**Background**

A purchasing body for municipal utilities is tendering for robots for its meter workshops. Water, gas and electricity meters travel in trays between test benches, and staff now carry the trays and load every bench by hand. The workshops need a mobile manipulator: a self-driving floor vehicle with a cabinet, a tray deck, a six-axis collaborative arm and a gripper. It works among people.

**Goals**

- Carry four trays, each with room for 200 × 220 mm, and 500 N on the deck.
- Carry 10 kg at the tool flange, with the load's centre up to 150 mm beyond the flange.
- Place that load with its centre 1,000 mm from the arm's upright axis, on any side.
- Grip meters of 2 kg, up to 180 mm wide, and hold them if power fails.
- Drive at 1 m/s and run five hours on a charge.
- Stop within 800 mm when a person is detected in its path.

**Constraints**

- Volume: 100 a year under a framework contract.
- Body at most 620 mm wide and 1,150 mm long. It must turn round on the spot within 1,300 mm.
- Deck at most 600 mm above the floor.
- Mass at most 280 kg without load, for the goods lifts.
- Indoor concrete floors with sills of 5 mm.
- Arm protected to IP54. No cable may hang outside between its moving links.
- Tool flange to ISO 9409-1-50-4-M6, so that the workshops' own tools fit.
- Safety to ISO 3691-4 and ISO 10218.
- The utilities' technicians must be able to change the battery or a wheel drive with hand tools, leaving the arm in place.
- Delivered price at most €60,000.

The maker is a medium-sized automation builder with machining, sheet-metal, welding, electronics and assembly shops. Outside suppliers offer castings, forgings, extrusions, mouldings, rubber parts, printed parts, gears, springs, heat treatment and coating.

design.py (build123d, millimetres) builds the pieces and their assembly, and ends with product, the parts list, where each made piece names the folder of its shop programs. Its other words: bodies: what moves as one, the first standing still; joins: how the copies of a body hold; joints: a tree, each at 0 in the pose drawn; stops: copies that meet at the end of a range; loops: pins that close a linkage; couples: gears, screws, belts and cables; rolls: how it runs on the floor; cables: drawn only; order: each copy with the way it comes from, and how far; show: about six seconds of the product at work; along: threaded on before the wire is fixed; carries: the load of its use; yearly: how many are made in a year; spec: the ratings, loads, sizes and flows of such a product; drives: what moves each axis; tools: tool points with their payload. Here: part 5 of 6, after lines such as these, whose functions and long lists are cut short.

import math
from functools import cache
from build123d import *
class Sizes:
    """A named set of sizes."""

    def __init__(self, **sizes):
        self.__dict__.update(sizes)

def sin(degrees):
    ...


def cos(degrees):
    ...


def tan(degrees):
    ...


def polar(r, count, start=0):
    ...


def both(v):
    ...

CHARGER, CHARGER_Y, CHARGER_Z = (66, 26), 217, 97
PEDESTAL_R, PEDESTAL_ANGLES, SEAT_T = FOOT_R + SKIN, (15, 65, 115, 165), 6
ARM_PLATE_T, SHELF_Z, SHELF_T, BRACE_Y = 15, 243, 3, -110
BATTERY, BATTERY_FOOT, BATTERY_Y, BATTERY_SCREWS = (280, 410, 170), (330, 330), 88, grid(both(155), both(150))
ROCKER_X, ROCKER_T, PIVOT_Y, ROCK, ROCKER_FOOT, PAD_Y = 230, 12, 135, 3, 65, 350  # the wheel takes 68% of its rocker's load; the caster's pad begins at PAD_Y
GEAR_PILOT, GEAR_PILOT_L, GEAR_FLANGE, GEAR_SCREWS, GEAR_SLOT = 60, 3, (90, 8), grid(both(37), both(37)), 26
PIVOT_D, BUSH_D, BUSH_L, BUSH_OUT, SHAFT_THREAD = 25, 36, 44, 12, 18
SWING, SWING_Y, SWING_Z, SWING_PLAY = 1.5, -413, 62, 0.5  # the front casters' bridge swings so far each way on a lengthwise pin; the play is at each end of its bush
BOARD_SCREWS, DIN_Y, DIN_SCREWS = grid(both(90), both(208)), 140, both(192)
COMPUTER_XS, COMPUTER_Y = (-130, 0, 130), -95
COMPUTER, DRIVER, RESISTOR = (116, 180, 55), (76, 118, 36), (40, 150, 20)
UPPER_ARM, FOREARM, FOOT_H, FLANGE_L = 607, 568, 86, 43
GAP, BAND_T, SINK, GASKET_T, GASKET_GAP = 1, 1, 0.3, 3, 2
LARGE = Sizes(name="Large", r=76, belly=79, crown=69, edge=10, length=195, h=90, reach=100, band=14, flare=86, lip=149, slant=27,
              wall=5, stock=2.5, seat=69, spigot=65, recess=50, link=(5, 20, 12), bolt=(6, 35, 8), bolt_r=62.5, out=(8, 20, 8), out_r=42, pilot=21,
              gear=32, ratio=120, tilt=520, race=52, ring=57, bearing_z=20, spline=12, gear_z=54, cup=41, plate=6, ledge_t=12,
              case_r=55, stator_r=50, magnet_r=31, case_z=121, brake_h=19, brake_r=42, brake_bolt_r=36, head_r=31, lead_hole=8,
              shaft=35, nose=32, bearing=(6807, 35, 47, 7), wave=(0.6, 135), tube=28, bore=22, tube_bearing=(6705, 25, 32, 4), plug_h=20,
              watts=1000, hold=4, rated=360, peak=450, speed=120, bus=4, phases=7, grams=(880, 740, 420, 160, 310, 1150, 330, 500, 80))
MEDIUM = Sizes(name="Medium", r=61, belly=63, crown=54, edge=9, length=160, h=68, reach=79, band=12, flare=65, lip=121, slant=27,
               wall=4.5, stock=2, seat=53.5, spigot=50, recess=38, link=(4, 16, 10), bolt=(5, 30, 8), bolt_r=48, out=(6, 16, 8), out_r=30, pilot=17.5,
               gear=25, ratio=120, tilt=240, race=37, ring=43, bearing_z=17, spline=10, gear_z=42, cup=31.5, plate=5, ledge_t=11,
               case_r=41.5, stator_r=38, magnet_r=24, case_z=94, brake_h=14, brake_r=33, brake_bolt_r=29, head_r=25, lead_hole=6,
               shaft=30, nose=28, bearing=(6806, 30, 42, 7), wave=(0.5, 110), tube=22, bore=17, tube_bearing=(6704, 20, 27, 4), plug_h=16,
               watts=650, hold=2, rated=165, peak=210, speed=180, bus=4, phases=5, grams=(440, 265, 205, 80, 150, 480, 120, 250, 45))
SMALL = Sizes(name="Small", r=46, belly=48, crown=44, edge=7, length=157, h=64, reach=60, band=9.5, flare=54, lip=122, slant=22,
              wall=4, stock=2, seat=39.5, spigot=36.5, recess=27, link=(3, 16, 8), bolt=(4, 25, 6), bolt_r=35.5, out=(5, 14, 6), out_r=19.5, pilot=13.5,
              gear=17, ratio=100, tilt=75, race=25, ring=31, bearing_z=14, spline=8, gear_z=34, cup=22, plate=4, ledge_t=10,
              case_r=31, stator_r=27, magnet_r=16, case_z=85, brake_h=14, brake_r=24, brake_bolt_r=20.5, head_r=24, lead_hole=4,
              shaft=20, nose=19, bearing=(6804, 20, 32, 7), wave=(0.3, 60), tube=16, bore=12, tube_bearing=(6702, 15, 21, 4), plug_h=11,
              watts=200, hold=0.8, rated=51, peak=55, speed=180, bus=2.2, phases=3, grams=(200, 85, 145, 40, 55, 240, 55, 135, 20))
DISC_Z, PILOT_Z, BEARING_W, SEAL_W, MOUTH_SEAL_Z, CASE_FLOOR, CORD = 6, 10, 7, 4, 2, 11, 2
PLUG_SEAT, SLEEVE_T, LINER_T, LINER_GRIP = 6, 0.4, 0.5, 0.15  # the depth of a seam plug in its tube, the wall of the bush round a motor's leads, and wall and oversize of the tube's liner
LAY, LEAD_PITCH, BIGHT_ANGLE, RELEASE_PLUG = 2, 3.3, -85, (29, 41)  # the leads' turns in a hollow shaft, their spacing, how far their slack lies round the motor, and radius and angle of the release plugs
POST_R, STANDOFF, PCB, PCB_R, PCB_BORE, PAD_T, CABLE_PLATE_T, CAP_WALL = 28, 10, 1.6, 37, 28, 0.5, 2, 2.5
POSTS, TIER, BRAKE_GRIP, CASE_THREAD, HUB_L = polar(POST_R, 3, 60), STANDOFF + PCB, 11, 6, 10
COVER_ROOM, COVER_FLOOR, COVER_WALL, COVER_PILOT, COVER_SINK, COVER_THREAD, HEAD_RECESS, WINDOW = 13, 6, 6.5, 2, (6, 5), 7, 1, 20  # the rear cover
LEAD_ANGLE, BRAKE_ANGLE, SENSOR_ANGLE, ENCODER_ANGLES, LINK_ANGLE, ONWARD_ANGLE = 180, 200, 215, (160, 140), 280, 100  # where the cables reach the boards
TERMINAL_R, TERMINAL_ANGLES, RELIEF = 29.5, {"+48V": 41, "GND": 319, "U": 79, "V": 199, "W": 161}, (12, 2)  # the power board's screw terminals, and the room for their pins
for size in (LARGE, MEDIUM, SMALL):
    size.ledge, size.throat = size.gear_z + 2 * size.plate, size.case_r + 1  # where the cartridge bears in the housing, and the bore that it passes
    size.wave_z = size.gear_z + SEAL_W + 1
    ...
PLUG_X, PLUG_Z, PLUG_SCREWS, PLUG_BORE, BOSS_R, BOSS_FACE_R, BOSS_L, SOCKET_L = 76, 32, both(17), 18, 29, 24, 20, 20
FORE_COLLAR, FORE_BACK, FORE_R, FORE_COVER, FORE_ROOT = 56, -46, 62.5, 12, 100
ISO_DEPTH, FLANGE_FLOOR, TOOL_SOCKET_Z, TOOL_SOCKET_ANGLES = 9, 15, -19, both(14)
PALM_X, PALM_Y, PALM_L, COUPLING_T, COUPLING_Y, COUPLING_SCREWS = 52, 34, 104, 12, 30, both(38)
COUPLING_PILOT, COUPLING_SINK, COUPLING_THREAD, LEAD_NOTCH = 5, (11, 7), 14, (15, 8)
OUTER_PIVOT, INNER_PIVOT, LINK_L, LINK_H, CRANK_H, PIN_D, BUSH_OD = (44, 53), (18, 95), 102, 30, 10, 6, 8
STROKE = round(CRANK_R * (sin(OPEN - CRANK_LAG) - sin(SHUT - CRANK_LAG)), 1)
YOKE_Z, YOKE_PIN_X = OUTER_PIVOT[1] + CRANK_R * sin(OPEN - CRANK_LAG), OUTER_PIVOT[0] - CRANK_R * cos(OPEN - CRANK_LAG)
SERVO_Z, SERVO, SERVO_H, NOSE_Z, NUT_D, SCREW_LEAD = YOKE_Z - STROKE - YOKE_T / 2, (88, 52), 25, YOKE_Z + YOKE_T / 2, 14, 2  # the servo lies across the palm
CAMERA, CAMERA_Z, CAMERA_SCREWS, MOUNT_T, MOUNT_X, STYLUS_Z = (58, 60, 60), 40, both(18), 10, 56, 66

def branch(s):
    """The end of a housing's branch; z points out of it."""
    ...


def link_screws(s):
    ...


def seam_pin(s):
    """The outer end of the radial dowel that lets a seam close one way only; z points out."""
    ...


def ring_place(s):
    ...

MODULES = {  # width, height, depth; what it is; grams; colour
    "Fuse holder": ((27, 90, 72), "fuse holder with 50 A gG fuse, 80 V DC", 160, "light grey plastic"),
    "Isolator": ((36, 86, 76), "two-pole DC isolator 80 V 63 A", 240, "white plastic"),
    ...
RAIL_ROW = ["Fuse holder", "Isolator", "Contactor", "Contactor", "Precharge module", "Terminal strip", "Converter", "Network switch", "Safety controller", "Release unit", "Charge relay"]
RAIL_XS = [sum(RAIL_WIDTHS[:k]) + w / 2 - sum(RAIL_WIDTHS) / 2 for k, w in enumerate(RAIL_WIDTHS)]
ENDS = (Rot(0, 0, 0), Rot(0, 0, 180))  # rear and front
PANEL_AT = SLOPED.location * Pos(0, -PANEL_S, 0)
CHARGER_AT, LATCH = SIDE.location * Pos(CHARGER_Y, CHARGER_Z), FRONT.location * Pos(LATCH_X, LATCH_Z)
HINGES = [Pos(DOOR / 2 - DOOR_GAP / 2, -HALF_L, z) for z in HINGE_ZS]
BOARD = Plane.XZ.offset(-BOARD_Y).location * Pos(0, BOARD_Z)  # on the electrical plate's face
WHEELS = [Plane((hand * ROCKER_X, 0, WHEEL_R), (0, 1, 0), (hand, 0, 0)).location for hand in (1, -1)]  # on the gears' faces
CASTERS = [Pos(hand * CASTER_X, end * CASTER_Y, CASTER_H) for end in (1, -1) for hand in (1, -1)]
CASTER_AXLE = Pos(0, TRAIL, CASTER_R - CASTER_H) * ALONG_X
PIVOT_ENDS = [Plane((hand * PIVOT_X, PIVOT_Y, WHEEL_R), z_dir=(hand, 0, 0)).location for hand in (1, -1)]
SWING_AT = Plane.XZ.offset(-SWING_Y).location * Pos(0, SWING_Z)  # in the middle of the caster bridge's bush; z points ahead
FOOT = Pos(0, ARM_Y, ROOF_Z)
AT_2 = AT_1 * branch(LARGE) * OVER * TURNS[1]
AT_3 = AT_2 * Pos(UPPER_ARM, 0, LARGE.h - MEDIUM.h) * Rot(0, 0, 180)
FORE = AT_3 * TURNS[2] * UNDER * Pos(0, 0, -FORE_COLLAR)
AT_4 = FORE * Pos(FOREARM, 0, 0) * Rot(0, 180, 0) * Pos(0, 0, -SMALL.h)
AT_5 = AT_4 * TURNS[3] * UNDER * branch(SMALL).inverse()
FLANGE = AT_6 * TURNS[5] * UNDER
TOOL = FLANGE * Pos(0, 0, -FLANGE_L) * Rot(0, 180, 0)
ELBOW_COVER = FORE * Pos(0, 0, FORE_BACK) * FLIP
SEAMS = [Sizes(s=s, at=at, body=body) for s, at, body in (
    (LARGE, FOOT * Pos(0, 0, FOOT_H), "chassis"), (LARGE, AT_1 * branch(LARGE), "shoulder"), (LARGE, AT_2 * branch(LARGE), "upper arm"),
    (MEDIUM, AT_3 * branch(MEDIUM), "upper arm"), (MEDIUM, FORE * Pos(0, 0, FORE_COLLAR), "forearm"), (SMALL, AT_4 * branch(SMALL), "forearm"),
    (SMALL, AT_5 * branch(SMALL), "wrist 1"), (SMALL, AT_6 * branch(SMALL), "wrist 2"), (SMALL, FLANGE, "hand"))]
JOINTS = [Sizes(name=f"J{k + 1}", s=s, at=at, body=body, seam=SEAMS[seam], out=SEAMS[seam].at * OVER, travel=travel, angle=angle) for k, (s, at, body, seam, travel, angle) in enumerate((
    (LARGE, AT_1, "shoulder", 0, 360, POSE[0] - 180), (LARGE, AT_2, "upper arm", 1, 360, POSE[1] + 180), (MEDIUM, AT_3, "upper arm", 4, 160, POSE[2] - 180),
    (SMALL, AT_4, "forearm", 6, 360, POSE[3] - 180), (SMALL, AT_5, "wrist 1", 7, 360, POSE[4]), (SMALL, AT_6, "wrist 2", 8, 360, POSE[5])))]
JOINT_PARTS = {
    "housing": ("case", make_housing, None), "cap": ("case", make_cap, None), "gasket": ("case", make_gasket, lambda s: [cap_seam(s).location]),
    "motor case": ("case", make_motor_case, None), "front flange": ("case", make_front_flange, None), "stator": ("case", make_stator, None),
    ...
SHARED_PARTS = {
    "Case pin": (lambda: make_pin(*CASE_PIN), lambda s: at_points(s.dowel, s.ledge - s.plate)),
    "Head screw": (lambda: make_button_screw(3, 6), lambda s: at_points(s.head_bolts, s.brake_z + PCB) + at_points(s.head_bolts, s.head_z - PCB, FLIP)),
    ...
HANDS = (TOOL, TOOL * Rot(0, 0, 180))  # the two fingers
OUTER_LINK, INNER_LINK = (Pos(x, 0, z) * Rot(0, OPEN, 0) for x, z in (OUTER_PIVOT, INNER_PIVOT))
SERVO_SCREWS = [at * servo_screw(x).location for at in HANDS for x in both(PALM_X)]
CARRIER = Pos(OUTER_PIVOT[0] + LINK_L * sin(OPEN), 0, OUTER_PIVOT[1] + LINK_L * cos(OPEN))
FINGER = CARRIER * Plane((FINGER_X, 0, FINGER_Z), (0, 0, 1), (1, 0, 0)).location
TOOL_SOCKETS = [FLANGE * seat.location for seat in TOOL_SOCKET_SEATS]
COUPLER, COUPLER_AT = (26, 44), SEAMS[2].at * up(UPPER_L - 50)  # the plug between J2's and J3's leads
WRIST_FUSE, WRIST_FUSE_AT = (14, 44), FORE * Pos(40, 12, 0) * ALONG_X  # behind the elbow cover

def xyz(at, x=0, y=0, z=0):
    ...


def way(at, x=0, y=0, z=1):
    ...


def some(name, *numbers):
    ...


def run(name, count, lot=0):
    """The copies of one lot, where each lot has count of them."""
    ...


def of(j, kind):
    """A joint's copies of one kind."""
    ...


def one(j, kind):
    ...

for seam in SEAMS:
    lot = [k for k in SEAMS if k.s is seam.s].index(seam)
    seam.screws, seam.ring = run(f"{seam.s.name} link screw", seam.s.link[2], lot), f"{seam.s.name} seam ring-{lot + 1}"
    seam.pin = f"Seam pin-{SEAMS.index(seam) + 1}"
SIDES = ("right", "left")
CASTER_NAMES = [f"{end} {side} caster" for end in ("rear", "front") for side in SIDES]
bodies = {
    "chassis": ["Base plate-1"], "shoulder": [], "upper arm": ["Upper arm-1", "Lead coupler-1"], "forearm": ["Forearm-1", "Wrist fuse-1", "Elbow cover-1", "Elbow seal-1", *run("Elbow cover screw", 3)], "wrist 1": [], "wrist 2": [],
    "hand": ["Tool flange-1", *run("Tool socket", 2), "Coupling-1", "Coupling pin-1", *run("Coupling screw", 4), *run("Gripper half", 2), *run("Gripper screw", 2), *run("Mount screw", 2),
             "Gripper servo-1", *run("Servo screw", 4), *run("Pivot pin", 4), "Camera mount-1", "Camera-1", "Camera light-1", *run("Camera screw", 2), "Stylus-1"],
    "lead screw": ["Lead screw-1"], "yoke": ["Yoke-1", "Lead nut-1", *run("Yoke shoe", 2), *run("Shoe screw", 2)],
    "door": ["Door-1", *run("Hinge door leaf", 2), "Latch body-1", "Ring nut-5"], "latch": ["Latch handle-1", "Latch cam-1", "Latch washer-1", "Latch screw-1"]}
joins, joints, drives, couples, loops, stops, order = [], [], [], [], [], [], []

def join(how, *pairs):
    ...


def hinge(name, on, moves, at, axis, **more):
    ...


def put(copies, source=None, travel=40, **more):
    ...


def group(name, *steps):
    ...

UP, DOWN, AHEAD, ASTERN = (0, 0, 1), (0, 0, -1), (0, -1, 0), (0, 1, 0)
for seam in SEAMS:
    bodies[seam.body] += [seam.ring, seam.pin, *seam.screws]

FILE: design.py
for k, j in enumerate(JOINTS):
    s, rotor, cap, mouth = j.s, f"{j.name} rotor", way(j.at), way(j.at, z=-1)
    bodies[rotor] = []
    for kind, (carrier, *_) in JOINT_PARTS.items():
        bodies[{"case": j.body, "rotor": rotor, "output": j.seam.body, "tube": j.seam.body}[carrier]] += of(j, kind)
    bodies[j.body] += [copy for kind in SHARED_PARTS for copy in of(j, kind)]
    on, moves = (j.seam.body, j.body) if k < 2 else (j.body, j.seam.body)  # J1 and J2 carry their own housings round
    hinge(j.name, on, moves, xyz(j.at, z=s.bearing_z / 2 + 3), cap, range=[round(-j.travel - j.angle, 1), round(j.travel - j.angle, 1)])
    hinge(rotor, j.body, rotor, xyz(j.at, z=s.front_z + BEARING_W / 2), cap)
    couples.append({"follows": rotor, "drive": j.name, "ratio": s.ratio if k < 2 else -s.ratio, "between": [one(j, "wave generator"), one(j, "flexspline")], "unit": True})
    drives.append({"joint": j.name, "by": [one(j, "stator"), one(j, "rotor")], "rated": s.rated, "peak": s.peak, "speed": s.speed, "brake": True})
    inner, outer, posts, head_screws = of(j, "bearing inner ring"), of(j, "bearing outer ring"), of(j, "Standoff"), of(j, "Head screw")
    join("press", (one(j, "rotor shaft"), inner + [one(j, kind) for kind in ("wave generator", "brake disc")]), (one(j, "front flange"), one(j, "shaft seal")),
         (one(j, "output tube"), [one(j, kind) for kind in ("output flange", "tube bearing inner ring", "seam plug", "tube liner")]), (one(j, "housing"), one(j, "mouth seal")),
         (one(j, "crossed roller inner ring"), one(j, "nose seal")), (one(j, "motor case"), of(j, "Case pin") + of(j, "lead bush")))
    join("glue", (one(j, "stator"), one(j, "motor case")), (one(j, "rotor shaft"), [one(j, "rotor"), one(j, "incremental ring")]),
         (one(j, "gasket"), one(j, "housing")), (one(j, "Cap disc"), one(j, "cap")))
    shaft = group(f"{j.name} shaft", put(of(j, "rotor shaft")), put(of(j, "rotor"), cap, 90), put([inner[0], outer[0]], mouth, 60))
    front = group(f"{j.name} front", put(of(j, "front flange")), put(of(j, "shaft seal"), mouth, 10), put(of(j, "wave washer"), cap, 20))
    cartridge = group(f"{j.name} cartridge", put(of(j, "motor case")), put(of(j, "Case pin"), mouth, 15), put(of(j, "lead bush"), cap, 15), put(of(j, "stator"), mouth, 60), put(shaft, mouth, 100), put([inner[1], outer[1]], cap, 40),
                      put(of(j, "brake") + of(j, "brake disc"), cap, 35), put(of(j, "brake screw"), cap, 30), put(front, mouth, 60),
                      put([one(j, kind) for kind in ("circular spline", "crossed roller outer ring", "crossed roller inner ring", "flexspline", "wave generator")], mouth, 50),
                      put(of(j, "tie screw"), mouth, s.ledge), put(of(j, "nose seal"), mouth, 20))
    output = group(f"{j.name} output", put(of(j, "output flange")), put(of(j, "output tube"), cap, 20), put(of(j, "tube liner"), cap, s.cover_z))
    cover = group(f"{j.name} cover", put(of(j, "motor cover")), put(of(j, "tube bearing inner ring") + of(j, "tube bearing outer ring"), mouth, 45), put(of(j, "absolute head"), mouth, 45), put(head_screws[2:], mouth, 45))
    j.built = group(j.name, put(of(j, "housing")), put(cartridge, mouth, s.brake_z + 15), put(of(j, "reducer screw"), mouth, s.ledge + 20), put(of(j, "mouth seal"), mouth, 15), put(output, mouth, s.cover_z + 10),
                    put(of(j, "flange screw"), mouth, 35), put(of(j, "seam plug"), mouth, 25), put(of(j, "incremental head") + of(j, "incremental ring"), cap, 70), put(head_screws[:2], cap, 70),
                    put(of(j, "absolute ring"), cap, 60), put(cover, cap, 80), put(of(j, "cover screw"), cap, 80), put(of(j, "set screw"), way(j.at * ring_place(s), 1, 0, 0), 70),
                    put(of(j, "Thermal pad"), cap, 50), put(of(j, "Power board") + of(j, "Wrist power board"), cap, 50), put(posts[:3], cap, 50), put(of(j, "Control board"), cap, 40), put(posts[3:], cap, 40),
                    put(of(j, "Cable plate"), cap, 40), put(of(j, "gasket"), cap, 70), put(of(j, "cap"), cap, 90), put(of(j, "Cap screw"), cap, 50), put(of(j, "Cap disc"), cap, 10))


def close(seam, collar):
    """The steps that pin a seam, screw it together and cover it. Its plug is joined first."""
    join("press", (seam.ring, collar))
    join("press", (seam.pin, collar))
    screws = [put(screw, way(seam.at * at), 25) for screw, at in zip(seam.screws, link_screws(seam.s))]
    return [put(seam.pin, way(seam.at * seam_pin(seam.s)), 25), *screws, put(seam.ring, in_place="opened")]


# The gripper. Its pads close from 203 until they meet. At the rated thrust, less the friction of rollers and bushes, a jaw gives 120 N when open and 100 N when shut.
OUT, ABOVE, BENEATH = way(TOOL), way(TOOL, 0, 1, 0), way(TOOL, 0, -1, 0)
joints.append({"name": "grip", "type": "slide", "on": "hand", "moves": "yoke", "at": xyz(TOOL, z=YOKE_Z), "axis": way(TOOL, z=-1), "range": [0, STROKE]})
hinge("lead screw", "hand", "lead screw", xyz(TOOL, z=SERVO_Z - 3), OUT)
couples.append({"follows": "lead screw", "drive": "grip", "ratio": 360 / SCREW_LEAD, "between": ["Lead screw-1", "Lead nut-1"], "unit": True})
drives.append({"joint": "grip", "by": ["Gripper servo-1", "Lead screw-1"], "rated": 800, "peak": 1000, "speed": 18})  # no brake: the screw locks itself
stops += [{"joint": "grip", "at": 0, "between": ["Yoke-1", "Gripper half-1"]}, {"joint": "grip", "at": STROKE, "between": ["Yoke-1", "Gripper servo-1"]}]
join("glue", ("Yoke-1", "Lead nut-1"))
join("press", ("Tool flange-1", "Coupling pin-1"), *[(half, run("Pivot pin", 4)) for half in run("Gripper half", 2)])
fingers = []
for k, (side, at) in enumerate(zip(SIDES, HANDS)):
    n, bushes, pins, rollers, across = k + 1, run("Link bush", 4, k), run("Knuckle pin", 2, k), run("Crank roller", 2, k), way(at, 0, 1, 0)
    crank, guide, finger = f"{side} outer link", f"{side} inner link", f"{side} finger"
    bodies.update({crank: [f"Outer link-{n}", f"Yoke pin-{n}", *rollers, *bushes[:2]], guide: [f"Inner link-{n}", *bushes[2:]], finger: [f"Finger carrier-{n}", f"Finger-{n}", f"Finger pad-{n}", *pins, *run("Finger screw", 2, k)]})
    hinge(crank, "hand", crank, xyz(at * OUTER_LINK), across)
    hinge(guide, "hand", guide, xyz(at * INNER_LINK), across)
    hinge(finger, crank, finger, xyz(at * CARRIER), across)
    loops += [{"between": [finger, guide], "at": xyz(at * INNER_LINK, z=LINK_L), "axis": across},
              {"between": ["yoke", crank], "type": "slot", "at": xyz(at, YOKE_PIN_X, 0, YOKE_Z), "axis": across, "along": way(at, 1, 0, 0)}]
    join("press", (f"Outer link-{n}", [*bushes[:2], f"Yoke pin-{n}"]), (f"Inner link-{n}", bushes[2:]), (f"Finger carrier-{n}", pins))
    join("glue", (f"Finger pad-{n}", f"Finger-{n}"))
    outer, inner = (group(name, put(f"{piece}-{n}"), put(pair, ABOVE)) for name, piece, pair in ((crank, "Outer link", [*bushes[:2], f"Yoke pin-{n}"]), (guide, "Inner link", bushes[2:])))
    fingers.append(group(finger, put(f"Finger carrier-{n}"), put(f"Finger-{n}", way(at * FINGER), 20), put(run("Finger screw", 2, k), way(at * FINGER), 25), put(f"Finger pad-{n}", way(at * FINGER, z=-1), 10),
                         put(outer, way(at, -1, 0, -1), 60), put(inner, way(at, -1, 0, 0), 40), put(pins, ABOVE, 50), *[put(roller, way(at, 0, y, 0), 15) for roller, y in zip(rollers, both(1))]))
linkage = group("linkage", put("Yoke-1"), *[put(f"{name}-{k + 1}", side, 15) for k, side in enumerate((ABOVE, BENEATH)) for name in ("Yoke shoe", "Shoe screw")],
                put(["Gripper servo-1", "Lead screw-1", "Lead nut-1"], way(TOOL, z=-1), 30),
                *[put(finger, way(at, 1, 0, 0), 30) for finger, at in zip(fingers, HANDS)])
gripper = group("gripper", put("Gripper half-2"), put(linkage, ABOVE, 50), put("Gripper half-1", ABOVE, 50), put(run("Pivot pin", 4), ABOVE, 70),
                *[put(screw, way(at), 15) for screw, at in zip(run("Servo screw", 4), SERVO_SCREWS)])
camera = group("camera", put("Camera mount-1"), put(["Camera-1", "Camera light-1"], ABOVE, 20), put(run("Camera screw", 2), BENEATH, 20), put("Stylus-1", way(TOOL, -1, 0, 0), 15))

# Rockers, wheels and casters. With the arm over the deck the drive wheels carry 53% of the weight and can brake at 2.7 m/s2; with the loaded arm stretched forward, at 1.4.
# The chassis rests on three pivots, the two rockers' and the caster bridge's, so all six wheels keep their load on an uneven floor.
# If the arm's moment lifts the far rocker, the bridge lands on a stub, and the near front caster props the vehicle.
# To change a drive, deck, battery and shelf come out, and the drive is lifted from its rocker with its wheel on. The body stays in place.
rockers, wheels = [], []
for k, (side, at) in enumerate(zip(SIDES, WHEELS)):
    n, rocker, wheel, outward = k + 1, f"{side} rocker", f"{side} wheel", way(at)
    bodies[rocker] = [f"Rocker-{n}", f"Caster pad-{n}", f"Rocker bush-{n}", f"Wheel gearmotor-{n}", *run("Gearmotor screw", 4, k), f"Caster plate-{n}", *run("Caster screw", 4, k)]
    bodies[wheel] = [f"{name}-{n}" for name in ("Wheel shaft", "Wheel key", "Wheel hub", "Tyre", "Wheel washer", "Wheel screw")]
    hinge(rocker, "chassis", rocker, xyz(PIVOT_ENDS[k], z=-BUSH_L / 2), [1, 0, 0], range=[-ROCK, ROCK], holds_by="load")  # the floor sets it, under the vehicle's weight
    hinge(wheel, rocker, wheel, xyz(at), [1, 0, 0])
    stops += [{"joint": rocker, "at": angle, "between": [f"Rocker-{n}", "Base plate-1"]} for angle in both(ROCK)]
    drives.append({"joint": wheel, "by": [f"Wheel gearmotor-{n}", f"Wheel shaft-{n}"], "rated": 23, "peak": 60, "speed": 917, "brake": True})
    join("weld", (f"Rocker-{n}", f"Caster pad-{n}"))
    join("press", (f"Rocker-{n}", f"Rocker bush-{n}"), (f"Wheel shaft-{n}", f"Wheel key-{n}"))
    join("glue", (f"Tyre-{n}", f"Wheel hub-{n}"))  # the tread is cast on the primed hub
    rockers.append(group(rocker, put(f"Rocker-{n}"), put(f"Caster pad-{n}", DOWN, 30), put(f"Rocker bush-{n}", outward, 45)))
    tyred = group(wheel, put(f"Wheel hub-{n}"), put(f"Tyre-{n}", outward, 60))
    wheels.append(group(f"{side} drive", put([f"Wheel gearmotor-{n}", f"Wheel shaft-{n}"]), put(f"Wheel key-{n}", way(at, 1, 0, 0), 10),
                        *[put(copy, outward, 70) for copy in (tyred, f"Wheel washer-{n}", f"Wheel screw-{n}")]))
bodies["caster bridge"] = ["Caster bridge-1", *run("Bridge cheek", 2), "Bridge pin-1", "Pin keeper-1", *run("Keeper screw", 2), *run("Caster plate", 2, 1), *run("Caster screw", 8, 1)]
hinge("caster bridge", "chassis", "caster bridge", xyz(SWING_AT), [0, 1, 0], range=[-SWING, SWING], holds_by="load")  # the floor sets it, as it does the rockers
stops += [{"joint": "caster bridge", "at": angle, "between": ["Caster bridge-1", stub]} for angle, stub in zip(both(SWING), run("Stub", 2))]
join("weld", ("Caster bridge-1", run("Bridge cheek", 2)))
join("press", ("Bridge stand-1", "Rocker bush-3"), ("Base plate-1", run("Stand pin", 2)))
caster_bridge = group("caster bridge", put("Caster bridge-1"), put(run("Bridge cheek", 2), DOWN, 30))
bridge_stand = group("bridge stand", put("Bridge stand-1"), put("Rocker bush-3", AHEAD, 45))

for k, (name, at) in enumerate(zip(CASTER_NAMES, CASTERS)):
    bodies.update({name: [f"Caster fork-{k + 1}"], f"{name} wheel": [f"Caster wheel-{k + 1}"]})
    hinge(name, f"{SIDES[k]} rocker" if k < 2 else "caster bridge", name, xyz(at, z=-8), [0, 0, 1])
    hinge(f"{name} wheel", name, f"{name} wheel", xyz(at * CASTER_AXLE), [1, 0, 0])

# Door and latch.
hinge("door", "chassis", "door", xyz(HINGES[0]), [0, 0, 1], range=[0, 180], after={"latch": 90}, holds_by="hand")
hinge("latch", "door", "latch", xyz(LATCH), [0, -1, 0], range=[0, 90], holds_by=["Latch handle-1", "Latch body-1"])
stops += [{"joint": "door", "at": 0, "between": ["Door-1", "Door stop-1"]}, {"joint": "door", "at": 180, "between": ["Door-1", "Shell-1"]},
          *[{"joint": "latch", "at": angle, "between": ["Latch handle-1", "Latch body-1"]} for angle in (0, 90)]]

# The chassis is MIG welded; the body is TIG welded at its seams and spot welded at its laps.
COLUMN_COPIES = run("Front column", 2) + run("Rear column", 2)
join("weld", ("Base plate-1", run("Post", 4) + COLUMN_COPIES + run("Stub", 2)), ("Arm plate-1", COLUMN_COPIES),
     ("Left long rail-1", some("Post", 1, 3) + run("Cross rail", 3)), ("Long rail-1", some("Post", 2, 4) + run("Cross rail", 3)), ("Cross rail-1", run("Front column", 2)),
     ("Cross rail-2", run("Rear column", 2)), ("Shelf rail-1", run("Rear column", 2)), ("Shelf rail-2", some("Post", 3, 4)),
     *[(half, ["Apron-1", "Hood-1", "Front slot roof-1", "Rear slot roof-1"]) for half in ("Shell-1", "Left shell-1")],
     ("Shell-1", ["Left shell-1", "Deck ledge-1", "Lower rear strip-2", "Upper rear strip-2", *run("Hinge frame leaf", 2)]), ("Left shell-1", ["Door stop-1", "Deck ledge-2", "Lower rear strip-1", "Upper rear strip-1"]),
     *[(half, [*run("Wall rib", 3, k), f"Wheel guard-{k + 1}"]) for k, half in enumerate(("Shell-1", "Left shell-1"))],
     *[pair for k in (0, 1) for pair in ((f"Deck ledge-{k + 1}", run("Wall rib", 3, k)), (f"Wheel guard-{k + 1}", run("Wall rib", 3, k)[:2]))],
     ("Apron-1", "Service frame-1"), ("Door-1", run("Hinge door leaf", 2)))
join("press", ("Hood-1", run("Panel nut", 6)), ("Operator panel-1", some("Stud", 1, 2)), ("Shell-1", some("Stud", 3, 4)), ("Arm plate-1", run("Foot pin", 2)),
     ("Rear slot floor-1", run("Slot nut", 4)), ("Front slot floor-1", run("Slot nut", 4, 1)), ("Shelf-1", run("Shelf nut", 4)), ("Electrical plate-1", run("Plate nut", 8)))
join("press", ("Charging block-1", run("Charging contact", 4)))  # they come moulded into their block
join("snap", ("Charging block-1", "Shell-1"), ("Roof grommet-1", "Hood-1"))
RAIL_COPIES = [f"{name}-{RAIL_ROW[:k + 1].count(name)}" for k, name in enumerate(RAIL_ROW)]
join("snap", *[(copy, "Mounting rail-1") for copy in RAIL_COPIES])
join("glue", ("Deck-1", "Finger cup-1"), ("Operator panel-1", run("Legend plate", 3)), *zip(run("Corner lamp", 4), run("Rear lens", 2) + run("Front lens", 2)))
join("rests", *[(tray, "Deck-1") for tray in run("Tray", 4)])

NORMAL, BEHIND = way(PANEL_AT), way(PANEL_AT, z=-1)
scanners = [group(f"scanner {k + 1}", put(f"Scanner bracket-{k + 1}"), put([f"Scanner-{k + 1}", f"Scanner head-{k + 1}"], UP, 20), put(run("Scanner screw", 2, k), DOWN, 15)) for k in (0, 1)]
floors = [group(f"slot floor {k + 1}", put(f"{end} slot floor-1"), put(run("Slot nut", 4, k), way(ENDS[k], 0, 1, 0), 10), put(run(f"{end} lens", 2), DOWN, 30), put(run("Lens screw", 4, k), UP, 15), put(run("Corner lamp", 2, k), DOWN, 25)) for k, end in enumerate(("Rear", "Front"))]
shelf = group("shelf", put("Shelf-1"), put(run("Shelf nut", 4), DOWN, 10))
electrics = group("electrics", put("Electrical plate-1"), put(run("Plate nut", 8), ASTERN, 10), put("Mounting rail-1", AHEAD, 20), put(run("Rail screw", 2), AHEAD, 20), put(RAIL_COPIES, AHEAD, 20),
                  put(["Base controller-1", "Computer-1", "Arm controller-1"], AHEAD, 20), put(run("Controller screw", 6), AHEAD, 70))
door = group("door", put("Door-1"), put(["Hinge frame leaf-1", "Hinge door leaf-1"], ASTERN, 25), put(["Hinge frame leaf-2", "Hinge door leaf-2"], ASTERN, 25))
hood = group("hood", put("Hood-1"), put(run("Panel nut", 6), BEHIND, 10))
deck = group("deck", put("Deck-1"), put("Finger cup-1", DOWN, 10))
body = group("body", put("Shell-1"), put("Left shell-1", (-1, 0, 0), 20), put("Apron-1", AHEAD, 110), put("Rear slot roof-1", UP, 400), put("Front slot roof-1", UP, 680), put("Service frame-1", ASTERN, 20), put(run("Lower rear strip", 2) + run("Upper rear strip", 2), AHEAD, 110),
             *[put(copies, (-hand, 0, 0), 20) for k, hand in enumerate((1, -1)) for copies in (run("Wall rib", 3, k), f"Wheel guard-{k + 1}")],
             put(run("Deck ledge", 2), UP, 30), put(door, ASTERN, 40), put("Door stop-1", ASTERN, 20), put(hood, UP, 300),
             put(some("Stud", 3, 4), (1, 0, 0), 15), put(["Latch body-1", "Latch handle-1"], AHEAD, 20), put("Ring nut-5", ASTERN, 15), put("Latch cam-1", ASTERN, 10),
             put("Latch washer-1", ASTERN, 10), put("Latch screw-1", ASTERN, 15), put("Socket plate-1", (-1, 0, 0), 20), put(some("Stud nut", 3, 4), (-1, 0, 0), 15), put(run("Side socket", 3), (1, 0, 0), 25), put(some("Ring nut", 6, 7, 8), (-1, 0, 0), 25),
             put(floors[0], path=[[0, 0, 24], [0, 120, 0]]), put(floors[1], path=[[0, 0, 24], [0, -120, 0]]), put(run("Slot screw", 4), AHEAD, 15), put(run("Slot screw", 4, 1), ASTERN, 15))
panel = group("panel", put("Operator panel-1"), put(some("Stud", 1, 2), NORMAL, 15), *[put([f"Button-{n}", f"Button cap-{n}"], NORMAL, 50) for n in (1, 2, 3)], put(["Stop button-1", "Stop mushroom-1"], NORMAL, 50),
              put(run("Ring nut", 4), BEHIND, 50), put(run("Legend plate", 3), NORMAL, 20), put("Speaker-1", BEHIND, 15), put(some("Stud nut", 1, 2), BEHIND, 35))
elbow_cover = group("elbow cover", put("Elbow cover-1"), put("Elbow seal-1", way(ELBOW_COVER, z=-1), 10))
fans = group("fans", put("Upper rear cover-1"), put(run("Fan", 2), AHEAD, 20), put(run("Fan screw", 8), ASTERN, 15))
order += [
    put("Base plate-1"), put(run("Post", 4) + COLUMN_COPIES + run("Stub", 2), UP, 30), put(run("Shelf rail", 2), ASTERN, 50), put(["Long rail-1", "Left long rail-1"], UP, 30),
    put(run("Cross rail", 3), UP, 330), put("Arm plate-1", UP, 30), put(run("Foot pin", 2), UP, 20), put("Arm seat-1", UP, 20),
    *[put(rocker, path=[[0, 0, 10], [-hand * 8, 0, 0], [0, 600, 0]]) for rocker, hand in zip(rockers, (1, -1))],
    put(run("Stand", 2), UP, 600), put(run("Stand screw", 4), UP, 70), put("Cross shaft-1", (1, 0, 0), 520), put(run("Stand set screw", 2), UP, 20),
    *[put(f"{name}-{k + 1}", way(at), 70) for k, at in enumerate(WHEELS) for name in ("Shaft washer", "Shaft screw")],
    *[put(drive, path=[[-hand * (GEAR_PILOT_L + 0.5), 0, 0], [0, 0, 130], [-hand * 50, 0, 0], [0, 0, 700]]) for drive, hand in zip(wheels, (1, -1))],
    *[put(screw, path=[way(at, z=-30), [0, math.copysign(15, y), 0], [0, 0, 800]]) for k, at in enumerate(WHEELS) for screw, (y, _) in zip(run("Gearmotor screw", 4, k), GEAR_SCREWS)],
    put(run("Stand pin", 2), UP, 30), put(bridge_stand, UP, 70), put(some("Stand screw", 5, 6), UP, 70), put(caster_bridge, UP, 70),
    put("Bridge pin-1", AHEAD, 120), put("Pin keeper-1", path=[[10, 0, 0], [0, -70, 0]]), put(run("Keeper screw", 2), AHEAD, 70),
    *[put([f"Caster plate-{n}", f"Caster fork-{n}", f"Caster wheel-{n}"], DOWN, 110) for n in (1, 2, 3, 4)], put(run("Caster screw", 16), DOWN, 120),
    put(run("Wheel driver", 2), path=[[0, 0, 100], [0, -200, 0], [0, 0, 700]]), put("Brake resistor-1", path=[[0, 0, 100], [0, 200, 0], [0, 0, 700]]), put(run("Driver screw", 4), UP, 800), put(some("Driver screw", 5, 6), UP, 50),
    *[put(scanner, way(at, 0, 1, 0), 100) for scanner, at in zip(scanners, ENDS)], put(run("Bracket screw", 4), UP, 800),
    put(shelf, path=[[0, 0, 8], [0, 620, 0]]), put(run("Battery guide", 2), UP, 20), put(run("Shelf screw", 4), UP, 20),
    put(electrics, AHEAD, 100), put(run("Plate screw", 4), AHEAD, 100), put(body, UP, 800),
    *[put(run(name, 3, k), (hand, 0, 0), 20) for k, hand in enumerate((1, -1)) for name in ("Rib washer", "Rib screw")],
    put("Rear kick strip-1", ASTERN, 400), put("Front kick strip-1", AHEAD, 400), put(run("Strip screw", 4), ASTERN, 15), put(run("Strip screw", 4, 1), AHEAD, 15),
    *[put(run("Strip end screw", 2, k), (hand, 0, 0), 15) for k, hand in enumerate((1, -1))],
    put("Battery-1", path=[[0, 0, 1.5], [0, 640, 0]]), put(run("Battery screw", 4), UP, 20), put(deck, UP, 300),
    put("Pedestal cover-1", ASTERN, 130), *[put(f"Pedestal screw-{k + 1}", (round(cos(a), 7), round(sin(a), 7), 0), 15) for k, a in enumerate(PEDESTAL_ANGLES)],
    put(run("Tray guide", 12), UP, 20), put(run("Deck screw", 8) + run("Guide screw", 16), UP, 30),
    put("Service cover-1", AHEAD, 20), put(run("Service screw", 6), AHEAD, 15), put(["Lower rear cover-1", fans], ASTERN, 40), put(run("Rear screw", 10), ASTERN, 15),
    put("Antenna-1", ASTERN, 20), put("Ring nut-9", path=[[0, -170, 0], [0, 0, 200]]), put(panel, NORMAL, 60), put(run("Panel screw", 6), NORMAL, 15), put(["Charging block-1", *run("Charging contact", 4)], (1, 0, 0), 15), put("Roof grommet-1", UP, 10),
    put("Arm foot-1", UP, 30), put(run("Foot screw", 4), UP, 90), put("Socket boss-1", (1, 0, 0), 40), put(["Arm socket-1", "Arm plug-1"], (1, 0, 0), 40), put(run("Socket screw", 2), (1, 0, 0), 100),
    put(JOINTS[0].built, UP, 30), *close(SEAMS[0], "Arm foot-1"), put(JOINTS[1].built, way(AT_2), 30), *close(SEAMS[1], "Large housing-1"),
    put("Upper arm-1", way(SEAMS[2].at), 30), *close(SEAMS[2], "Large housing-2"), put("Lead coupler-1", way(SEAMS[2].at), 110), put(JOINTS[2].built, way(SEAMS[2].at), 30), *close(SEAMS[3], "Medium housing-1"),
    put("Forearm-1", way(AT_3, z=-1), 30), *close(SEAMS[4], "Forearm-1"), put(JOINTS[3].built, way(FORE, 1, 0, 0), 30), *close(SEAMS[5], "Small housing-1"),
    put("Wrist fuse-1", path=[way(FORE, -40, 0, 0), way(FORE, z=-70)]), put(elbow_cover, way(ELBOW_COVER), 20), put(run("Elbow cover screw", 3), way(ELBOW_COVER), 25),
    put(JOINTS[4].built, way(AT_4, z=-1), 30), *close(SEAMS[6], "Small housing-2"),
    put(JOINTS[5].built, way(AT_5, z=-1), 30), *close(SEAMS[7], "Small housing-3"), put("Tool flange-1", OUT, 30), *close(SEAMS[8], "Tool flange-1"), *[put(f"Tool socket-{k + 1}", way(at), 15) for k, at in enumerate(TOOL_SOCKETS)],
    put("Coupling pin-1", OUT, 15), put("Coupling-1", OUT, 20), put(run("Coupling screw", 4), OUT, 25), put(gripper, OUT, 30), put(run("Gripper screw", 2), BENEATH, 25),
    put(camera, ABOVE, 20), put(run("Mount screw", 2), ABOVE, 35), put(run("Tray", 4), UP, 30)]

# Supply and signals but for the arm's black cable. Red and black at 48 V, and orange at the motors, are single wires; any other cable holds all cores of what it serves.
#   48 V pack, 50 A: battery > 50 A fuse > isolator > two contactors in series > terminal strip. Minus returns through the isolator's other pole.
#     Chopper (on at 57 V, over the full pack's 54.6) and brake resistor lie on the strip, and stay with the drives when the contactors open. The precharge relay bridges these through a resistor before they close.
#   Charging, 30 A: side contacts > charge relay > main fuse > battery. The contacts are dead until the relay senses the charger.
#   48 V drives, 50 A: terminal strip > two wheel drivers (30 A peak; each has motor, brake and encoder of its gearmotor in one hybrid cable) and the arm controller, which shares 40 A among the joints.
#   48 V arm bus, 40 A on 6 mm2: arm controller > roof bush > foot plug > the screw terminals of J1 to J3 > 15 A fuse in the elbow > on 1.5 mm2, those of J4 to J6.
#     Each power board drives its motor at 32 kHz (31 A peak at J1 and J2, 22 A at J3, 6 A at the wrist) from bulk capacitors of its own, and nothing else hangs on this bus.
#   24 V logic, 15 A, ahead of the contactors and alive in a stop: isolator > converter > terminal strip > safety controller (scanners, wheel drivers' logic), release unit, network switch, computer,
#     base controller (lamps, speaker), fans and arm controller > the arm's loom (3 A) > the six control boards with their encoders and motor thermistors > tool sockets > gripper servo and camera.
#     The loom's 0 V meets the bus's minus only at the terminal strip: each control board is fed, enabled and spoken to through isolators.
#   24 V brakes, 3 A: safety controller > release unit > wheel drivers, and arm controller > the loom's BRAKE cores > each control board's switch > its coil.
#     With the drives dead or the pack flat, the release unit's key lifts the brake of the one joint that its selector names, or those of both wheels, from its own battery. It is behind the door.
#     That circuit has no electronics in it: battery > key > BRAKE cores > coil > the joint's own release core > selector > battery, 0.33 A.
#   Stop: the mushroom's two channels, the three buttons and both scanners' outputs > safety controller, which picks the scanners' fields by the wheels' speed.
#     A scanner's field has the drives ramp down at 1.2 m/s2 and stand within 1 s and 600 mm, watched. The mushroom, or a drive that falls behind that ramp, then drops in hardware the wheel drivers' torque-off inputs,
#     the loom's ENABLE core (without which no power board has gate supply), the brake supply and both contactors.
#   Data: network switch > both scanners, safety controller, base controller (antenna; CAN to the wheel drivers), computer, and arm controller (CAN in the loom; Ethernet through the arm to the camera).
#   The arm's leads lie in a loose helix in the lined hollow shafts, a quarter full at most. They are threaded before their lugs and plug shells go on, and part at a keyed plug in every joint's mouth.
cables = []


def cable(d, colour, *corners, then=()):
    """A cable from corner to corner (body, point), bent at three diameters or as wide as the runs allow; then it runs on through (body, point, direction)."""
    points = [Vector(*p) for _, p in corners]
    runs = [b - a for a, b in zip(points, points[1:])]
    through = [(corners[0][0], points[0], runs[0])]
    for k, (a, b) in enumerate(zip(runs, runs[1:]), 1):
        room = min(a.length * (0.98 if k == 1 else 0.49), b.length * (0.98 if k == len(runs) - 1 else 0.49))
        back = min(3.3 * d * tan(a.get_angle(b) / 2), room)
        through += [(corners[k][0], points[k] + v.normalized() * t, v) for v, t in (((a, -back), (b, back)) if back > 0.5 else ((a, 0),))]
    through += [(corners[-1][0], points[-1], runs[-1]), *then]
    cables.append({"d": d, "finish": f"{colour} rubber", "through": [[body, [round(c, 2) for c in p], [round(c, 4) for c in v.normalized()]] for body, p, v in through]})


def in_joint(j, *spots_):
    """Corners (radius, angle, z) in a joint's housing."""
    return [(j.body, xyz(j.at, r * cos(a), r * sin(a), z)) for r, a, z in spots_]


def lug_z(s):
    return s.power_z + PCB + 6


def plug_z(s):
    return s.power_z + TIER + PCB + 2.5


def past(s, d):
    """The radius at which a lead passes motor, cover and boards."""
    return max(s.case_r + 5, s.cover_r + 1.5) + d / 2


# The trunk: colour; its angle on the branch's side and in the hollow shaft; its place in the row that the leads form at a plug.
PLUS, ETHERNET, LOOM, RELEASE_CORES, MINUS = TRUNK = (
    Sizes(colour="red", angle=TERMINAL_ANGLES["+48V"], inside=TERMINAL_ANGLES["+48V"], row=2), Sizes(colour="green", angle=12, inside=210, row=1), Sizes(colour="purple", angle=0, inside=ONWARD_ANGLE, row=0),
    Sizes(colour="yellow", angle=-25, inside=0, row=-1), Sizes(colour="black", angle=TERMINAL_ANGLES["GND"] - 360, inside=TERMINAL_ANGLES["GND"], row=-2))


def gauge(lead, s):
    """The loom is a round bundle of ten loose PTFE cores, seven of 0.9 and three of 0.65; the release cores are six of 0.65."""
    return {LOOM: 3.2, RELEASE_CORES: 2, ETHERNET: 2.5}.get(lead, s.bus)


def lane(lead):
    """How far it lies from the middle of the row."""
    return lead.row * LEAD_PITCH


def board_end(j, lead, to_shaft):
    """Its height over the boards, and its terminal or plug there. The Ethernet lead only passes over the cable plate."""
    s, angle = j.s, lead.inside if to_shaft else lead.angle
    if lead is ETHERNET:
        return s.well_z + gauge(lead, s) / 2 + 0.4, []
    if lead is RELEASE_CORES:
        from_foot = to_shaft == (s is LARGE)  # J1 and J2 are fed through their shafts
        return plug_z(s) + 5, [(RELEASE_PLUG[0], -RELEASE_PLUG[1] if from_foot else RELEASE_PLUG[1], plug_z(s) + 5)]
    r, z = (POST_R, plug_z(s) + 3) if lead is LOOM else (TERMINAL_R, lug_z(s))
    return z, [(r, angle, z)]


def by_shaft(j, lead):
    """Its corners from the boards into the hollow shaft, and its loose helix from there to the seam plug.
    A full turn of the joint adds a turn to the lay or takes one off; the helix then draws in to two thirds of its radius or lies slack, and nothing pulls."""
    s, (z, end) = j.s, board_end(j, lead, True)
    r, top, steps = 0.92 * (s.bore / 2 - LINER_T) - gauge(lead, s) / 2, s.roof_z, 6 * LAY
    turn, drop = (360 * LAY + j.angle) / steps, (top - PLUG_SEAT + GAP) / (steps + 2)
    places = [j.at * Rot(0, 0, lead.inside + k * turn) * Pos(r, 0, top - (k + 1) * drop) for k in range(1, steps + 1)]
    helix = [(j.body, at.position, Vector(way(at, 0, r * math.radians(turn), -drop))) for at in places[:-1]]
    return in_joint(j, *end, (r, lead.inside, z), (r, lead.inside, top)), [*helix, (j.seam.body, xyz(places[-1], z=-drop), Vector(way(j.at, z=-1)))]


def by_branch(j, lead):
    """From the boards down to the branch, by a bight that lies round the motor. It draws out by 85 or more, so that the next plug is joined by hand while its seam is open."""
    s, (z, end) = j.s, board_end(j, lead, False)
    r, middle = past(s, gauge(lead, s)), max(s.h, s.ledge + s.ledge_t + lane(PLUS) + 4.5)
    low, high, far = middle + lane(lead), middle + 2 * lane(PLUS) + 7 * s.bus - lane(lead), BIGHT_ANGLE + math.degrees(lane(lead) / r)

    def arc(start, stop, height):
        count = int(abs(stop - start) // 30)
        return [(r, start + (stop - start) * k / count, height) for k in range(count + 1)]

    outward = arc(lead.angle, far, high)
    return in_joint(j, *end, (r, lead.angle, z), *(outward if z - high > 7 * gauge(lead, s) else outward[1:]), *arc(far, 0, low))


def on(body, at, *points):
    return [(body, xyz(at, *p)) for p in points]


J1, J2, J3, J4, J5, J6 = JOINTS
FOOT_LOOP, TOOL_LOOP = 36, 22  # the slack in foot and tool flange lies in a loop of that half width
for lead in TRUNK:
    thick, u, w = gauge(lead, LARGE), lane(lead), FOOT_LOOP
    loop = [(x, y, PLUG_Z + u) for x, y in ((w, 0), (w, w), (-w, w), (-w, -w), (0, -w), (0, -u))]
    cable(thick, lead.colour, *on("chassis", FOOT, (PLUG_X + BOSS_L, 2.5 * (-1) ** lead.row, PLUG_Z + u / 2), *loop, (0, -u, FOOT_H - LARGE.plug_h)))
    elbow = on("forearm", FORE, (-u, 0, -u), (-u, 0, FORE_COLLAR - MEDIUM.plug_h))  # this plug is joined through the elbow's opening
    if lead is PLUS:
        cable(thick, lead.colour, elbow[1], *on("forearm", WRIST_FUSE_AT, (0, 0, -40 - u), (0, 0, -WRIST_FUSE[1] / 2)))
        elbow = on("forearm", WRIST_FUSE_AT, (0, 0, WRIST_FUSE[1]), (0, 0, WRIST_FUSE[1] / 2))
    far_ends = {J2: on("upper arm", COUPLER_AT, (-u, 0, -COUPLER[1] / 2)), J3: on("upper arm", COUPLER_AT, (-u, 0, COUPLER[1] / 2)), J4: elbow}
    for j in JOINTS:
        d, tail = gauge(lead, j.s), by_branch(j, lead) + far_ends.get(j, on(j.body, j.at * branch(j.s), (-u, 0, -j.s.plug_h)))
        corners, helix = by_shaft(j, lead)
        if lead is ETHERNET:
            cable(d, lead.colour, *tail[::-1], *corners, then=helix)
        else:
            cable(d, lead.colour, *tail)
            if lead is LOOM or j is not J6:
                cable(d, lead.colour, *corners, then=helix)
for d, colour, k, y, z in ((1.5, LOOM.colour, 0, -3, -20), (1.5, LOOM.colour, 1, 0, -24), (gauge(ETHERNET, SMALL), ETHERNET.colour, 1, 3, -20)):
    side = math.copysign(TOOL_LOOP, TOOL_SOCKET_ANGLES[k])
    cable(d, colour, *on("hand", FLANGE, (0, y, -SMALL.plug_h), (0, y, z), (-TOOL_LOOP, y, z), (-TOOL_LOOP, side, z), (0, side, z)), *on("hand", TOOL_SOCKETS[k], (0, 0, -26), (0, 0, -8)))
for j in JOINTS:
    s, d, hole = j.s, round(j.s.phases / 2.2, 1), math.hypot(*j.s.lead_at[0])
    for k, phase in enumerate("UWV"):
        r, z, to, (x, y) = past(s, d), lug_z(s), TERMINAL_ANGLES[phase], polar(0.58 * d, 3, 60)[k]
        rising = [(j.body, xyz(j.at, u, y, w)) for u, w in ((x - hole, s.stator_zs[1]), (x - hole, s.case_z + 5), (-r, s.roof_z - 8))]
        arc = [(r + 0.5, a, s.roof_z - 8) for a in range(LEAD_ANGLE - 20, to - 1, -20)]
        cable(d, "orange", *rising, *in_joint(j, *arc, (r, to, z), (TERMINAL_R, to, z)))
    for d, colour, r, y, z, to in ((1.5, "red", s.brake_r, -8, s.brake_z - 4, BRAKE_ANGLE), (1, "white", hole, -5, s.case_z - COVER_PILOT, SENSOR_ANGLE),
                                   (1.5, "grey", s.head_r, 5, s.brake_z + PCB / 2, ENCODER_ANGLES[0]), (1.5, "grey", s.head_r, 8, s.roof_z - 0.8, ENCODER_ANGLES[1])):
        out = past(s, d) + 0.5
        start = [(j.body, xyz(j.at, -hole, 0, s.stator_zs[1])), (j.body, xyz(j.at, -hole, 0, s.case_z + 2))] if to == SENSOR_ANGLE else [(j.body, xyz(j.at, -math.sqrt(r * r - y * y), y, z))]
        cable(d, colour, *start, (j.body, xyz(j.at, -out, y, max(z, s.brake_z - 4))), *in_joint(j, (out, to - (to - LEAD_ANGLE) / 3, s.cover_z), (out, to, plug_z(s) + 4), (POST_R + 3, to, plug_z(s) + 4)))
    rim, z = PCB_R + 3, s.power_z + PCB + 6
    cable(1, "grey", *in_joint(j, (POST_R + 3, LINK_ANGLE, z), (rim, LINK_ANGLE, z), (rim, LINK_ANGLE, z + TIER), (POST_R + 3, LINK_ANGLE, z + TIER)))
NOTCH_X = LEAD_NOTCH[0] - PALM_X - 4
cable(3, "black", ("hand", xyz(TOOL_SOCKETS[0], z=12)), ("hand", xyz(TOOL_SOCKETS[0], z=26)), *[("hand", xyz(TOOL, x, 0, z)) for x, z in ((-70, 1), (NOTCH_X, 1), (NOTCH_X, SERVO_Z - SERVO_H))])
cable(4, "black", ("hand", xyz(TOOL_SOCKETS[1], z=12)), ("hand", xyz(TOOL_SOCKETS[1], z=27)), *[("hand", xyz(TOOL, *p)) for p in ((-70, 70, -24), (-15, 70, -24), (-15, 70, CAMERA_Z - CAMERA[2] / 2))])


def fixed(d, colour, *points):
    cable(d, colour, *[("chassis", p) for p in points])


def pair(d, *points):
    """Plus and minus, side by side; their ends stay on the terminals' faces."""
    points = [Vector(*p) for p in points]
    ends = {0: (points[1] - points[0]).normalized(), len(points) - 1: (points[-1] - points[-2]).normalized()}
    for colour, shift in (("red", Vector(0.4, 0.4, 0.4) * d), ("black", Vector(-0.4, -0.4, -0.4) * d)):
        fixed(d, colour, *[tuple(p + shift - ends[k] * shift.dot(ends[k]) if k in ends else p + shift) for k, p in enumerate(points)])


def terminal(k, side, depth=25, x=0, out=0):
    """The upper (1) or lower (-1) terminals of the k-th unit on the rail."""
    return xyz(BOARD, RAIL_XS[k] + x, DIN_Y + side * (MODULES[RAIL_ROW[k]][0][1] / 2 + out), depth)


def inlet(k, x=0, out=0, depth=COMPUTER[2] / 2, side=1):
    """The sockets of the k-th controller."""
    return xyz(BOARD, COMPUTER_XS[k] + x, COMPUTER_Y + side * (COMPUTER[1] / 2 + out), depth)


def level(point, x=None, y=None, z=None):
    return [old if new is None else new for old, new in zip(point, (x, y, z))]


FUSE, ISOLATOR, FIRST, SECOND, PRECHARGE, STRIP, CONVERTER, SWITCH, SAFETY, RELEASE, CHARGE = range(len(RAIL_ROW))
DUCT_HIGH, DUCT_LOW, DUCT_FLOOR, DUCT_X = 690, 510, 150, 212  # where the cables run: over and under the rail, under the shelf, beside the plate
for a, b, side, depth, d, colour in (
        (FUSE, ISOLATOR, 1, 20, 5, "red"), (ISOLATOR, FIRST, -1, 20, 5, "red"), (FIRST, SECOND, 1, 20, 5, "red"), (SECOND, STRIP, -1, 20, 5, "red"), (ISOLATOR, STRIP, -1, 12, 5, "black"),
        (ISOLATOR, PRECHARGE, -1, 38, 3, "red"), (STRIP, PRECHARGE, 1, 12, 5, "red"), (STRIP, PRECHARGE, 1, 20, 5, "black"), (CHARGE, FUSE, 1, 42, 5, "red"), (CHARGE, ISOLATOR, 1, 36, 5, "black"),
        (ISOLATOR, CONVERTER, -1, 44, 3, "red"), (STRIP, CONVERTER, 1, 26, 3, "black"), (CONVERTER, STRIP, 1, 31, 3, "blue"), (STRIP, SAFETY, -1, 6, 2, "blue"), (STRIP, SWITCH, -1, 26, 2, "blue"), (STRIP, RELEASE, -1, 9, 2, "blue"),
        (SAFETY, FIRST, 1, 48, 2, "yellow"), (SAFETY, SECOND, 1, 52, 2, "yellow"), (SAFETY, PRECHARGE, 1, 56, 2, "yellow"), (SAFETY, RELEASE, 1, 20, 2, "yellow"), (SAFETY, SWITCH, 1, 12, 3, "green")):
    ends = terminal(a, side, depth), terminal(b, side, depth)
    fixed(d, colour, ends[0], *[level(p, z=DUCT_HIGH if side > 0 else DUCT_LOW + 6) for p in ends], ends[1])
PACK_PLUG = [90, BATTERY_Y - BATTERY[1] / 2 + 42, SHELF_Z + SHELF_T + BATTERY[2] + 16]
for x, z, end, top, colour in ((84, 465, terminal(FUSE, -1), DUCT_LOW, "red"), (96, 472, terminal(ISOLATOR, 1, 48), DUCT_HIGH, "black")):
    fixed(5, colour, level(PACK_PLUG, x), level(PACK_PLUG, x, z=z), (x, -200, z), (-DUCT_X, -200, z), (-DUCT_X, end[1], z), (-DUCT_X - 14, end[1], top), level(end, z=top), end)
end = terminal(CHARGE, -1, 30)
pair(5, xyz(CHARGER_AT, z=-6), (275, CHARGER_Y, CHARGER_Z), (275, CHARGER_Y, 450), (DUCT_X, 100, 450), (DUCT_X, end[1], 450), level(end, DUCT_X, z=DUCT_LOW - 10), level(end, z=DUCT_LOW + 20), end)
start, end = terminal(STRIP, -1, 28, x=8), inlet(2, COMPUTER[0] / 4)
pair(5, start, level(start, z=DUCT_LOW - 10), level(end, z=DUCT_LOW - 10), end)
for source, depth, k, x, colour in (*[(SWITCH, 34 + 6 * k, k, -29, "green") for k in range(3)], *[(STRIP, 14 + 5 * k, k, 12, "blue") for k in range(3)], (SAFETY, 30, 2, -12, "yellow"), (RELEASE, 38, 2, 0, "yellow")):
    start, end = terminal(source, -1, depth, x=-8), inlet(k, x, depth=depth)
    fixed(3, colour, start, level(start, z=DUCT_LOW - 18), level(end, z=DUCT_LOW - 18), end)
start = terminal(PRECHARGE, -1, 56)
